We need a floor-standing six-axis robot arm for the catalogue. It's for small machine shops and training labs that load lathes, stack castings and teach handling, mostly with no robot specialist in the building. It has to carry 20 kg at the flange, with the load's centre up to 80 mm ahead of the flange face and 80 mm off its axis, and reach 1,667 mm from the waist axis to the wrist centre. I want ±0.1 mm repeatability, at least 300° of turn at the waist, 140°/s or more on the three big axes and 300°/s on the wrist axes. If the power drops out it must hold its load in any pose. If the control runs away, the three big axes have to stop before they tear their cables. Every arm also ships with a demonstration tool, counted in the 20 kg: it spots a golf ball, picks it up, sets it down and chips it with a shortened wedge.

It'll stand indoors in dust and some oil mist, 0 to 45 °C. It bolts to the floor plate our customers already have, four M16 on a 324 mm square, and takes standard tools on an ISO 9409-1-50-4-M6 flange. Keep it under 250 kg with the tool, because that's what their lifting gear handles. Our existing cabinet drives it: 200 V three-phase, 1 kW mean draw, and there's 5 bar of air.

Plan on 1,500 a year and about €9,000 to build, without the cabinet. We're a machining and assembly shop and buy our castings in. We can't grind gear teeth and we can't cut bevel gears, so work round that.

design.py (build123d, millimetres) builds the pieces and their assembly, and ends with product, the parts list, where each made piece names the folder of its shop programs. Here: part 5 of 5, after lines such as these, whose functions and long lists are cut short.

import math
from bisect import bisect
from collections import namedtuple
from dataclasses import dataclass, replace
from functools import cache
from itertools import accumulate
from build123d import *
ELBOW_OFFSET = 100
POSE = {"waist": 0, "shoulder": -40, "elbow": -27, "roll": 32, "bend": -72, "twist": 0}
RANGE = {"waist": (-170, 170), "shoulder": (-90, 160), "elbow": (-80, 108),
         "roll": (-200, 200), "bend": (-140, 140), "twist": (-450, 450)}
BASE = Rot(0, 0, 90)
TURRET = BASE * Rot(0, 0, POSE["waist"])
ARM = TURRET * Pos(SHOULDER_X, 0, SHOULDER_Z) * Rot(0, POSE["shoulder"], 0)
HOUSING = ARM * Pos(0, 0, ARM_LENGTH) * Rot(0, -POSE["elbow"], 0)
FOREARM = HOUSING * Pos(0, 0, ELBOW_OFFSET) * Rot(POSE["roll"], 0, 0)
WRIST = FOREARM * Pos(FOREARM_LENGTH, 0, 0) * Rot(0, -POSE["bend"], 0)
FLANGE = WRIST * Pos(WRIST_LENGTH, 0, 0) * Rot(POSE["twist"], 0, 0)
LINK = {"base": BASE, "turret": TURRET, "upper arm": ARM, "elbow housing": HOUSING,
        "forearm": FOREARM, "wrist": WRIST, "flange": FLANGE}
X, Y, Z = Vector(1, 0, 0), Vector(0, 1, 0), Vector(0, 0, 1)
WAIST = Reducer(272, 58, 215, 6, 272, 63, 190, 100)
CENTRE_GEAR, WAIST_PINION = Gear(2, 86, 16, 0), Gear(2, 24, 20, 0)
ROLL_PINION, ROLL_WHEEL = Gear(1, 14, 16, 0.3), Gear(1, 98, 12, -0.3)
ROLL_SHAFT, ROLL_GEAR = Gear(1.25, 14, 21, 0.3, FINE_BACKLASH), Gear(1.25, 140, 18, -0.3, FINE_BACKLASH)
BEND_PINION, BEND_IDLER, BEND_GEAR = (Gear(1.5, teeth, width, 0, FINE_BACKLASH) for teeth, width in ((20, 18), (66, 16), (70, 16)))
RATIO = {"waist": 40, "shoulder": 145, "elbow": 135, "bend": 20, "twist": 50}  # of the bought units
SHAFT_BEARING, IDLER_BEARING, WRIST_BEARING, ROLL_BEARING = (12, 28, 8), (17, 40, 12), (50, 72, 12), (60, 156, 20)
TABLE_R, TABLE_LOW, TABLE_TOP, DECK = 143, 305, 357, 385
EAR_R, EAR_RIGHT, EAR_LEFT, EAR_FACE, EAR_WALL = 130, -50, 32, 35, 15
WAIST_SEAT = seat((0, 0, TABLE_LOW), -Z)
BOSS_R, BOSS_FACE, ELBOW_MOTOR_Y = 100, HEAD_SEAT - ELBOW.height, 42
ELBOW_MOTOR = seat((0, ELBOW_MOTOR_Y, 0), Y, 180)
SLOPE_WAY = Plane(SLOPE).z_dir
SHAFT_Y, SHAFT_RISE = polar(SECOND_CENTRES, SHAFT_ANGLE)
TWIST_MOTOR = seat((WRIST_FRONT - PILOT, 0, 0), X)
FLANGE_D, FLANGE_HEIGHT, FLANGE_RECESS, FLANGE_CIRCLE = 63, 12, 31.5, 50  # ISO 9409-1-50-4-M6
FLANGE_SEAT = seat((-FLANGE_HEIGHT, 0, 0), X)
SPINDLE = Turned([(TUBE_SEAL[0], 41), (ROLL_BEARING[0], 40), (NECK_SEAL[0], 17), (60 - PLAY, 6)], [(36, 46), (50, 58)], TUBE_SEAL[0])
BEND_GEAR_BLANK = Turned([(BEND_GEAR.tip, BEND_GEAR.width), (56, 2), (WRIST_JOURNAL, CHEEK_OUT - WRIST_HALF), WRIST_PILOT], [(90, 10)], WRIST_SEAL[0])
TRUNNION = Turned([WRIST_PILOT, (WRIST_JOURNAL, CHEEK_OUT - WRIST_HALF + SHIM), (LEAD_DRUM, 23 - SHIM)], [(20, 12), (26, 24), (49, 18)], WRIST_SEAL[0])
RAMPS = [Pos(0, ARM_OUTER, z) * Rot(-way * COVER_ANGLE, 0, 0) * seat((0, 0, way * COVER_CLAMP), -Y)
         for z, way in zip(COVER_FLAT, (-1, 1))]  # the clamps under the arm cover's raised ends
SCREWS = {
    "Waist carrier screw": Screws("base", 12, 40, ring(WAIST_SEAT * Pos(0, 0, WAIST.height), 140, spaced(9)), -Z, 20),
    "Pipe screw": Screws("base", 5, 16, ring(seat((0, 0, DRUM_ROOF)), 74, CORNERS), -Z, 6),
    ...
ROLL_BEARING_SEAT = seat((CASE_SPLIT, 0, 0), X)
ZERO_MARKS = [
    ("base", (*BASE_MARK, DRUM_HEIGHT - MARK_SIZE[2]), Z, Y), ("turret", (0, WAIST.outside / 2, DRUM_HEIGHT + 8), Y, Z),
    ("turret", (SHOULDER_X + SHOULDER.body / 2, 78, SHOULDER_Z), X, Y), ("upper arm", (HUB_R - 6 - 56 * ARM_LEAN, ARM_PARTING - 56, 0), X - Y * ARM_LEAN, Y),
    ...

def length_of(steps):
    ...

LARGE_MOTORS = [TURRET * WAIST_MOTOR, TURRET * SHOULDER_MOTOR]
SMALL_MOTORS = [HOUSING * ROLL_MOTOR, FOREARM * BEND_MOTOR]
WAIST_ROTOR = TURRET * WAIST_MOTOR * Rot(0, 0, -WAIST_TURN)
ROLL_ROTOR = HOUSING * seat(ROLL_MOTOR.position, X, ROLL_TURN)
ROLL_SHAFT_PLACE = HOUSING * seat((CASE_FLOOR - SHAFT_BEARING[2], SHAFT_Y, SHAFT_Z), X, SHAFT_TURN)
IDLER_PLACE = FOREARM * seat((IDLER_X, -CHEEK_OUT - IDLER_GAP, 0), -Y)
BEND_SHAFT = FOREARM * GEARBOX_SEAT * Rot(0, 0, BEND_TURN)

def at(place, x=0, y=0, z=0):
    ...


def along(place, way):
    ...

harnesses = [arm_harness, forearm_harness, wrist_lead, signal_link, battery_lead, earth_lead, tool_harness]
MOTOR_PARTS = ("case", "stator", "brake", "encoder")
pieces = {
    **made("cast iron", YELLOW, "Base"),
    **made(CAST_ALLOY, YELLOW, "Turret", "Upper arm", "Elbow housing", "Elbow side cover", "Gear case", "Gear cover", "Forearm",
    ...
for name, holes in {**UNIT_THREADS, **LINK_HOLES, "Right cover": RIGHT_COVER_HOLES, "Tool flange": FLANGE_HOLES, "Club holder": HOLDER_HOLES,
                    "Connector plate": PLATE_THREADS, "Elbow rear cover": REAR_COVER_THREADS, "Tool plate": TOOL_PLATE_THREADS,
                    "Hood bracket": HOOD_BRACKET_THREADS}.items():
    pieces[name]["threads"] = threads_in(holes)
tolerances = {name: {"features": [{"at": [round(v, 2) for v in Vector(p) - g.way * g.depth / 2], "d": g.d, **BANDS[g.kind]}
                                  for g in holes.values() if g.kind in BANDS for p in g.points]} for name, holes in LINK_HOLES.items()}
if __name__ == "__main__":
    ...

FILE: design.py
    # The journals in the roll and wrist bearings are ground to h5; the spindle's also centres the roll gear.
    tolerances |= {name: {"features": [{"at": [0, 0, length_of(shape.outside[:k]) + length / 2], "d": d, "size": "h5", "ra": 0.4}
                                       for k, (d, length) in enumerate(shape.outside) if d == bearing[0]]}
                   for name, shape, bearing in (("Roll spindle", SPINDLE, ROLL_BEARING), ("Bend gear", BEND_GEAR_BLANK, WRIST_BEARING),
                                                ("Trunnion", TRUNNION, WRIST_BEARING))}

    def copies(*names):
        """Copies by name: all of a row of screws, the one that is numbered, or else the first."""
        found = []
        for name in names:
            count = len(SCREWS[name].points) if name in SCREWS else 1
            found += [name] if name[0] == "@" or name[-1].isdigit() else [f"{name}-{k + 1}" for k in range(count)]
        return found

    def numbered(name, first, last):
        return [f"{name}-{k}" for k in range(first, last + 1)]

    def ports(first, last):
        return numbered("Bonded seal", first, last) + numbered("Grease plug", first, last)

    def motor(size, number=1, parts=MOTOR_PARTS):
        return [f"{size} motor {part}-{number}" for part in parts]

    def whole_motor(size, number=1):
        return motor(size, number, MOTOR_PARTS + ("rotor",))

    def rings(name, number=1):
        return [f"{name} bearing {part} ring-{number}" for part in ("outer", "inner")]

    bodies = {
        "base": copies("Base"),
        "turret": copies("Turret", "Waist reducer case", "Waist O-ring", "Pipe seal", *motor("Large", 1), *motor("Large", 2),
                         "Large motor O-ring-1", "Large motor O-ring-2", "Shoulder reducer case", "Shoulder O-ring", "Cable bracket-2",
                         "Hood bracket", "Hood", "Deck cable clamp", "Clamp insert-1", "Cable bush", "Stop pin-1", "Stop buffer-1", *ports(1, 2), *ports(11, 11)),
        "upper arm": copies("Upper arm", "Shoulder reducer carrier", "Elbow reducer carrier", "Arm cover", "Arm cable clamp-1", "Arm cable clamp-2",
                            "Clamp insert-2", "Clamp insert-3", "Stop pin-2", "Stop pin-3", "Stop buffer-2", "Stop buffer-3",
                            "Shoulder stop pin", "Shoulder stop buffer", "Shoulder hub O-ring", "Elbow hub O-ring", "Arm earth stud", "Earth nut-3",
                            *numbered("Hub washer", 1, 16), *ports(3, 5)),
        "elbow housing": copies("Elbow housing", "Elbow reducer case", "Elbow O-ring", *motor("Elbow"), "Elbow motor O-ring", "Elbow side cover",
                                "Elbow rear cover", "Tool socket", "Air union-2", "Entry clamp", "Tie post", "Side post", "Cable clip-1", "Cable clip-2", "Gear case", "Gear cover",
                                "Dowel-1", "Dowel-2", "Diamond pin-1", "Diamond pin-2", *motor("Small", 1), "Small motor O-ring-1", "Shaft bearing outer ring-1",
                                "Shaft bearing outer ring-2", "Roll bearing outer ring", "Tube seal", "Neck seal", *ports(6, 8),
                                *numbered("Bonded seal", 12, 17), *numbered("Blanking plug", 1, 3), "Clamp insert-4"),
        "forearm": copies("Forearm", "Roll bearing inner ring", "Roll gear", "Roll spindle", "Left cover", "Right cover", "Left gasket", "Right gasket",
                          "Tie bridge", "Bend gearbox case", *motor("Small", 2), "Small motor O-ring-2", "Idler bearing inner ring", "Idler shim",
                          "Idler axle", "Wrist bearing outer ring-1", "Wrist bearing outer ring-2", "Wrist seal-1", "Wrist seal-2",
                          "Gearbox O-ring", *ports(9, 10), *numbered("Cover spacer", 1, 4), "Lead clip-1", "Lead clip-2"),
        "wrist": copies("Wrist body", "Bend gear", "Trunnion", "Wrist shim", "Wrist bearing inner ring-1", "Wrist bearing inner ring-2", "Twist reducer case",
                        *motor("Twist"), "Small motor O-ring-3"),
        "flange": copies("Tool flange", "Twist reducer output", "Diamond pin-3", "Diamond pin-4", "Tool adapter", "Tool plate", "Camera", "Suction stem", "Stem clip", "Suction cup",
                         "Club holder", "Club set screw-1", "Club set screw-2", "Golf wedge"),
        "waist input": copies("Waist reducer input sleeve", "Centre gear", "Centre gear screw"),
        "waist rotor": copies("Large motor rotor-1", "Waist pinion", "Waist pinion washer", "Waist pinion screw"),
        "shoulder rotor": copies("Large motor rotor-2", "Shoulder reducer input gear", "Shoulder input screw"),
        "elbow rotor": copies("Elbow motor rotor", "Elbow reducer input gear", "Elbow input screw"),
        "roll shaft": copies("Roll shaft", "Shaft key", "Roll wheel", "Wheel spacer", "Shaft bearing inner ring-1", "Shaft bearing inner ring-2"),
        "roll rotor": copies("Small motor rotor-1", "Roll pinion", "Roll pinion screw"),
        "bend idler": copies("Bend idler", "Idler bearing outer ring", "Idler circlip"),
        "bend shaft": copies("Bend gearbox output", "Bend pinion", "Bend pinion washer", "Bend pinion screw"),
        "bend rotor": copies("Small motor rotor-2", "Bend gearbox input"),
        "twist rotor": copies("Twist motor rotor", "Twist reducer wave generator", "Wave generator screw"),
    }
    for name, row in SCREWS.items():
        if not any(f"{name}-1" in body for body in bodies.values()):
            bodies[row.link] += copies(name)
    MARKS = numbered("Zero mark", 1, len(ZERO_MARKS))
    MARKED = copies("Base", "Waist reducer case", "Shoulder reducer case", "Upper arm", "Upper arm", "Elbow reducer case", "Gear cover",
                    "Forearm", "Forearm", "Twist reducer case", "Twist reducer case", "Tool flange")
    for mark, (link, *_) in zip(MARKS, ZERO_MARKS):
        bodies[link].append(mark)

    def hinge(name, on, moves, place, way=Z):
        joint = {"name": name, "type": "hinge", "on": on, "moves": moves, "at": at(place), "axis": along(place, way)}
        return joint | {"range": [end - POSE[name] for end in RANGE[name]]} if name in RANGE else joint

    def shaft(name, on, place):
        return hinge(name, on, name, place)

    def mesh(follows, drive, follower, driver, between):
        return {"follows": follows, "drive": drive, "ratio": -driver.teeth / follower.teeth, "between": copies(*between)}

    def reduction(follows, drive, ratio, between):
        return {"follows": follows, "drive": drive, "ratio": ratio, "between": copies(*between), "unit": True}

    def put(names, link=None, way=None, travel=60):
        step = {"put": copies(*names) if isinstance(names, list) else copies(names)}
        return step | {"from": along(link, way), "travel": travel} if link else step

    def fasten(name):
        row = SCREWS[name]
        return put(name, LINK[row.link], row.way, row.length + row.sink + 2)

    def fasten_beside_neck(name):
        row = SCREWS[name]
        moves = [(row.way * (row.length + row.sink + 2), Vector(0, y, z - ELBOW_OFFSET).normalized() * 90) for _, y, z in row.points]
        return [{"put": [copy], "path": [at(Rot(HOUSING.orientation), *move) for move in path]} for copy, path in zip(copies(name), moves)]

    def close_ports(first, last, link, way):
        return [put(numbered(name, first, last), link, way, 20) for name in ("Bonded seal", "Grease plug")]

    def group(name, *steps):
        return {"group": name, "steps": list(steps)}

    def reducer(name, *more):
        return [f"{name} reducer {part}" for part in ("case", "carrier", *more)]

    # Bolted metal faces that close a gear room without an O-ring (gear cover, roll gear to forearm, bend gear to wrist)
    # get anaerobic flange sealant; neither it nor the grease is drawn
    order = [
        group("waist reducer", put(reducer("Waist", "input sleeve")), put(["Pipe O-ring", "Drain O-ring"], BASE, -Z)),
        group("pedestal", put("Base"), put("@waist reducer", BASE, Z), fasten("Waist carrier screw"),
              put("Cable pipe", BASE, -Z, 150), fasten("Pipe screw"), put("Cable bracket-1", BASE, -Z), fasten("Base bracket screw")),
        put("@pedestal"),
        put("Waist stop", BASE, Z), fasten("Waist stop screw"), put(numbered("Roof plug", 1, 4), BASE, Z), put("Hub washer-17", BASE, X), fasten("Drain screw"),
        put("Centre gear", TURRET, Z), fasten("Centre gear screw"), put("Waist O-ring", TURRET, Z),
        group("turret", put("Turret"), put("Cable bush", TURRET, -Z, 90), put("Pipe seal", TURRET, -Z), put("Stop pin-1", TURRET, -Z), put("Stop buffer-1", TURRET, -Z)),
        put("@turret", TURRET, Z, 100), fasten("Waist case screw"),
        *close_ports(1, 1, TURRET, Z), *close_ports(2, 2, TURRET, -Y), *close_ports(11, 11, TURRET, -Y),
        put(["Cable bracket-2", "Hood bracket"], TURRET, Z), fasten("Turret bracket screw"), fasten("Hood bracket screw"),
        group("waist motor", put(whole_motor("Large", 1)), put("Large motor O-ring-1", TURRET, -Z, 70), put("Waist pinion", TURRET, -Z),
              put("Waist pinion washer", TURRET, -Z), fasten("Waist pinion screw")),
        put("@waist motor", TURRET, Z, 300), fasten("Waist motor screw"),
        group("shoulder reducer", put(reducer("Shoulder")), put("Shoulder O-ring", TURRET, -Y), put("Shoulder hub O-ring", TURRET, Y)),
        put("@shoulder reducer", TURRET, Y, 100), fasten("Shoulder case screw"),
        group("shoulder motor", put(whole_motor("Large", 2)), put("Large motor O-ring-2", TURRET, Y, 70),
              put("Shoulder reducer input gear", TURRET, Y), fasten("Shoulder input screw")),
        put("@shoulder motor", TURRET, -Y, 160), fasten("Shoulder motor screw"),
        group("upper arm", put("Upper arm"), put(["Shoulder stop pin", "Stop pin-2", "Stop pin-3"], ARM, -Y),
              put(["Shoulder stop buffer", "Stop buffer-2", "Stop buffer-3"], ARM, -Y), put("Arm earth stud", ARM, Y)),
        put("@upper arm", ARM, Y, 100), put(numbered("Hub washer", 1, 10), ARM, Y), fasten("Shoulder hub screw"), *close_ports(3, 5, ARM, Y),

        group("elbow reducer", put(reducer("Elbow")), put("Elbow O-ring", HOUSING, -Y), put("Elbow hub O-ring", HOUSING, Y)),
        group("elbow motor", put(whole_motor("Elbow")), put("Elbow motor O-ring", HOUSING, Y),
              put("Elbow reducer input gear", HOUSING, Y), fasten("Elbow input screw")),
        group("elbow", put("Elbow housing"), put("@elbow reducer", HOUSING, Y, 90), fasten("Elbow case screw"), put("Tie post", HOUSING, -Y, 180),
              put("@elbow motor", HOUSING, -Y, 260), fasten("Elbow motor screw"), *close_ports(6, 6, HOUSING, -Y),
              put(numbered("Blanking plug", 1, 3), HOUSING, Y)),
        put("@elbow", HOUSING, -Y), put(numbered("Hub washer", 11, 16), ARM, Y), fasten("Elbow hub screw"), put(["Dowel-1", "Diamond pin-1"], HOUSING, X),
        group("roll motor", put(whole_motor("Small", 1)), put("Small motor O-ring-1", HOUSING, X), put("Roll pinion", HOUSING, X),
              fasten("Roll pinion screw")),
        group("gear case", put("Gear case"), put("Tube seal", HOUSING, X), put("@roll motor", HOUSING, -X, 70), fasten("Roll motor screw")),
        put("@gear case", HOUSING, X, 170), put(numbered("Bonded seal", 12, 17), HOUSING, X), fasten("Gear case screw"),
        group("roll shaft", put("Roll shaft"), put("Shaft key", ROLL_SHAFT_PLACE, X, 20), put("Roll wheel", HOUSING, -X),
              put("Wheel spacer", HOUSING, -X), put(rings("Shaft", 1), HOUSING, -X), put(rings("Shaft", 2), HOUSING, X)),
        # With both bearings pressed on, the shaft is rolled into mesh from the side; its outer rings then only slide into cover and case.
        group("roll gears", put("Roll gear"), put("@roll shaft", HOUSING, (0, SHAFT_Y, SHAFT_RISE))),
        put(["Dowel-2", "Diamond pin-2"], HOUSING, X),

        group("twist motor", put(whole_motor("Twist")), put("Small motor O-ring-3", WRIST, X),
              put("Twist reducer wave generator", WRIST, X), fasten("Wave generator screw")),
        group("twist drive", put(["Twist reducer case", "Twist reducer output"]),
              put("@twist motor", WRIST, -X), fasten("Twist motor screw"), put("Tool flange", FLANGE, X), fasten("Flange screw")),
        group("bend drive", put(["Bend gearbox case", "Bend gearbox output", "Bend gearbox input"]), put("Small motor O-ring-2", FOREARM, -X),
              put(whole_motor("Small", 2), FOREARM, -X), fasten("Bend motor screw"), put("Gearbox O-ring", FOREARM, -Y),
              put("Bend pinion", FOREARM, -Y), put("Bend pinion washer", FOREARM, -Y), fasten("Bend pinion screw")),
        group("idler", put("Bend idler"), put(rings("Idler"), FOREARM, -Y), put("Idler circlip", FOREARM, -Y),
              put("Idler axle", FOREARM, -Y), put("Idler shim", FOREARM, Y)),
        group("gear cover", put("Gear cover"), put("Neck seal", HOUSING, -X), put(rings("Roll"), HOUSING, -X), fasten("Roll bearing screw")),
        group("forearm", put("Forearm"), put("Wrist seal-1", FOREARM, Y), put("Wrist seal-2", FOREARM, -Y),
              put(rings("Wrist", 1), FOREARM, Y), put(rings("Wrist", 2), FOREARM, -Y), put("Wrist body", FOREARM, X, 200),
              put("Wrist shim", WRIST, Y), put("Trunnion", WRIST, Y), fasten("Trunnion screw"), put("Bend gear", WRIST, -Y), fasten("Bend gear screw"),
              put("@bend drive", FOREARM, Y, 180), fasten("Gearbox screw"),
              put("@idler", FOREARM, -Y), fasten("Idler screw"),
              put("Right gasket", FOREARM, -Y), put("Right cover", FOREARM, -Y), fasten("Right cover screw"), *close_ports(9, 10, FOREARM, -Y),
              put("Tie bridge", FOREARM, Y), fasten("Bridge screw"),
              put("@twist drive", WRIST, X, 140), fasten("Gearhead screw"), put(["Lead clip-1", "Lead clip-2"], FOREARM, Y), fasten("Lead clip screw"),
              put("Roll spindle", FOREARM, -X), put("@gear cover", FOREARM, -X, 110), put("@roll gears", FOREARM, -X, 70), fasten("Forearm screw")),
        put("@forearm", HOUSING, X, 90), *fasten_beside_neck("Gear cover screw"), *close_ports(7, 8, HOUSING, X),

        # The arm cover is clamped to the harness at its marks, on the bench. Both go on together; then the ends are led down and up.
        group("arm cover", put("Arm cover"),
              put("Clamp insert-2", ARM * RAMPS[0], Z), put("Arm cable clamp-1", ARM * RAMPS[0], Z), fasten("Lower clamp screw"),
              put("Clamp insert-3", ARM * RAMPS[1], Z), put("Arm cable clamp-2", ARM * RAMPS[1], Z), fasten("Upper clamp screw")),
        put("Earth nut-3", ARM, Y), put("@arm cover", ARM, Y), fasten("Arm cover screw"),
        group("connector plate", put("Connector plate"), put(["Power socket", "Signal socket", "Battery box", "Air union-1"], BASE, -X),
              fasten("Socket screw"), put(["Earth stud", *(f"Board standoff-{k}" for k in (1, 2, 3, 4))], BASE, X),
              put("Encoder board", BASE, X), fasten("Board screw"), put("Earth nut-1", BASE, X), put("Earth nut-2", BASE, X)),
        put("@connector plate", BASE, -X), fasten("Connector plate screw"),
        put("Clamp insert-1", TURRET, Z, 30), put("Deck cable clamp", TURRET, Z, 45), fasten("Deck clamp screw"),
        group("entry clamp", put("Entry clamp"), put("Clamp insert-4", HOUSING, Y)),
        put("@entry clamp", HOUSING, Y), fasten("Entry clamp screw"),
        group("rear cover", put("Elbow rear cover"), put(["Tool socket", "Air union-2"], HOUSING, SLOPE_WAY)),
        put("@rear cover", HOUSING, SLOPE_WAY), fasten("Rear cover screw"),
        put("Left gasket", FOREARM, Y), put(numbered("Cover spacer", 1, 4), FOREARM, Y), put("Left cover", FOREARM, Y), fasten("Left cover screw"),
        put("Elbow side cover", HOUSING, -Y), fasten("Side cover screw"), put("Side post", HOUSING, -Y),
        put("Hood", TURRET, Z, 290), fasten("Hood screw"),
        *(put(mark, LINK[link], normal, 5) for mark, (link, _, normal, _) in zip(MARKS, ZERO_MARKS)),

        # Both pins are pressed into the adapter, on the bench, so that the tool flange stays flat for other tools.
        group("tool adapter", put("Tool adapter"), put("Diamond pin-3", FLANGE, -X), put("Diamond pin-4", FLANGE, X)),
        put("@tool adapter", FLANGE, X),
        group("golf tool", put("Tool plate"), put(["Camera", "Club holder", "Suction stem"], FLANGE, X), fasten("Camera screw"), fasten("Holder screw")),
        put("@golf tool", FLANGE, X), fasten("Tool screw"), put("Stem clip", FLANGE, X, 100), put("Suction cup", FLANGE, X),
        put("Golf wedge", FLANGE, X, 80), put(["Club set screw-1", "Club set screw-2"], FLANGE, Y, 30),
        put("Cable clip-1", HOUSING, Z), fasten("Top clip screw"), put("Cable clip-2", HOUSING, -Y), fasten("Side clip screw"),
    ]

    def drive(joint, size, number, rated, peak, speed):
        return {"joint": joint, "by": motor(size, number, ("stator", "rotor")), "rated": rated, "peak": peak, "speed": speed, "brake": True}

    def move(seconds, *angles):
        return {"move": {name: angle - POSE[name] for name, angle in zip(POSE, angles)}, "seconds": seconds}

    product = {
        "name": "Six-axis industrial robot arm, 20 kg, with golf tool",
        "yearly": 1500,
        "pieces": pieces,
        "bodies": bodies,
        # Lip seals and dowels are drawn at their nominal sizes, without the oversize that they are sold with
        "joins": [[*copies(a, b), "press"] for a, b in (
            *((plug, "Elbow housing") for plug in numbered("Blanking plug", 1, 3)), ("Pipe O-ring", "Waist reducer carrier"),
            ("Pipe seal", "Turret"), ("Tube seal", "Gear case"), ("Neck seal", "Gear cover"), ("Wrist seal-1", "Forearm"), ("Wrist seal-2", "Forearm"),
            ("Roll wheel", "Roll shaft"), ("Shaft bearing inner ring-1", "Roll shaft"), ("Shaft bearing inner ring-2", "Roll shaft"),
            ("Idler bearing outer ring", "Bend idler"), ("Wrist bearing outer ring-1", "Forearm"), ("Wrist bearing outer ring-2", "Forearm"),
            ("Dowel-1", "Elbow housing"), ("Diamond pin-1", "Elbow housing"), ("Dowel-2", "Gear case"), ("Diamond pin-2", "Gear case"),
            ("Roll pinion", "Small motor rotor-1"), ("Bend pinion", "Bend gearbox output"), ("Cable bush", "Turret"),
            ("Stop pin-1", "Turret"), ("Stop pin-2", "Upper arm"), ("Stop pin-3", "Upper arm"), ("Shoulder stop pin", "Upper arm"),
            *zip(numbered("Stop buffer", 1, 3), numbered("Stop pin", 1, 3)), ("Shoulder stop buffer", "Shoulder stop pin"), ("Clamp insert-4", "Entry clamp"),
            ("Diamond pin-3", "Tool adapter"), ("Diamond pin-4", "Tool adapter"), ("Stem clip", "Suction stem"), ("Suction cup", "Suction stem"))]
        + [[*pair, "clamp"] for pair in zip(copies("Deck cable clamp", "Arm cable clamp-1", "Arm cable clamp-2"), numbered("Clamp insert", 1, 3))]
        + [[*copies("Idler circlip", "Bend idler"), "snap"]]
        + [[*pair, "glue"] for pair in zip(MARKS, MARKED)],
        # Ranges are the controller's. The buffers of the first three axes meet their lugs about two degrees further on.
        # With the golf tool on, the cell's program must keep the bend within 115 degrees, short of the forearm.
        "joints": [
            hinge("waist", "base", "turret", TURRET * Pos(0, 0, TABLE_LOW - WAIST.height / 2)),
            hinge("shoulder", "turret", "upper arm", ARM * Pos(0, EAR_FACE, 0), Y),
            hinge("elbow", "upper arm", "elbow housing", HOUSING * Pos(0, BOSS_FACE, 0), -Y),
            hinge("roll", "elbow housing", "forearm", FOREARM * ROLL_BEARING_SEAT),
            hinge("bend", "forearm", "wrist", WRIST, -Y),
            hinge("twist", "wrist", "flange", FLANGE * FLANGE_SEAT),
            shaft("waist input", "turret", TURRET * WAIST_SEAT), shaft("waist rotor", "turret", WAIST_ROTOR),
            shaft("shoulder rotor", "turret", LARGE_MOTORS[1]), shaft("elbow rotor", "elbow housing", HOUSING * ELBOW_MOTOR),
            shaft("roll shaft", "elbow housing", ROLL_SHAFT_PLACE), shaft("roll rotor", "elbow housing", ROLL_ROTOR),
            shaft("bend idler", "forearm", IDLER_PLACE), shaft("bend shaft", "forearm", BEND_SHAFT),
            shaft("bend rotor", "forearm", SMALL_MOTORS[1]), shaft("twist rotor", "wrist", WRIST * TWIST_MOTOR)],
        "couples": [
            reduction("waist input", "waist", -RATIO["waist"], ("Waist reducer input sleeve", "Waist reducer carrier")),
            mesh("waist rotor", "waist input", WAIST_PINION, CENTRE_GEAR, ("Waist pinion", "Centre gear")),
            reduction("shoulder rotor", "shoulder", RATIO["shoulder"], ("Shoulder reducer input gear", "Shoulder reducer carrier")),
            reduction("elbow rotor", "elbow", RATIO["elbow"], ("Elbow reducer input gear", "Elbow reducer carrier")),
            mesh("roll shaft", "roll", ROLL_SHAFT, ROLL_GEAR, ("Roll shaft", "Roll gear")),
            mesh("roll rotor", "roll shaft", ROLL_PINION, ROLL_WHEEL, ("Roll pinion", "Roll wheel")),
            mesh("bend idler", "bend", BEND_IDLER, BEND_GEAR, ("Bend idler", "Bend gear")),
            mesh("bend shaft", "bend idler", BEND_PINION, BEND_IDLER, ("Bend pinion", "Bend idler")),
            reduction("bend rotor", "bend shaft", RATIO["bend"], ("Bend gearbox input", "Bend gearbox output")),
            reduction("twist rotor", "twist", -RATIO["twist"], ("Twist reducer wave generator", "Twist reducer output"))],
        "drives": [drive("waist", "Large", 1, 900, 1300, 165), drive("shoulder", "Large", 2, 1225, 1800, 165), drive("elbow", "Elbow", 1, 410, 700, 175),
                   drive("roll", "Small", 1, 70, 140, 350), drive("bend", "Small", 2, 60, 120, 340), drive("twist", "Twist", 1, 25, 56, 520)],
        "tools": [{"on": "Tool flange-1", "at": at(FLANGE), "payload_kg": 20}],  # the golf tool counts toward it
        "harnesses": harnesses,
        "tolerances": tolerances,
        "order": order,
        "show": [move(1.6, 70, 20, -15, 0, -50, 90), move(0.8, 70, 32, -8, 0, -50, 0), move(0.9, 55, 28, -4, -60, -70, 30),
                 move(0.6, 90, 28, -4, 70, -70, -30), move(1.8, -100, -5, 25, 0, 30, 180), move(1.4, *POSE.values())],
        "stands": False, "mounted": ["Base-1"],
        # 220 kg for the arm, and an estimated 3 kg for the golf tool.
        "spec": {"grams": 223000, "volts": 200, "watts": 1000, "mates": [["Tool flange-1", f"PCD {FLANGE_CIRCLE}"]]},
    }
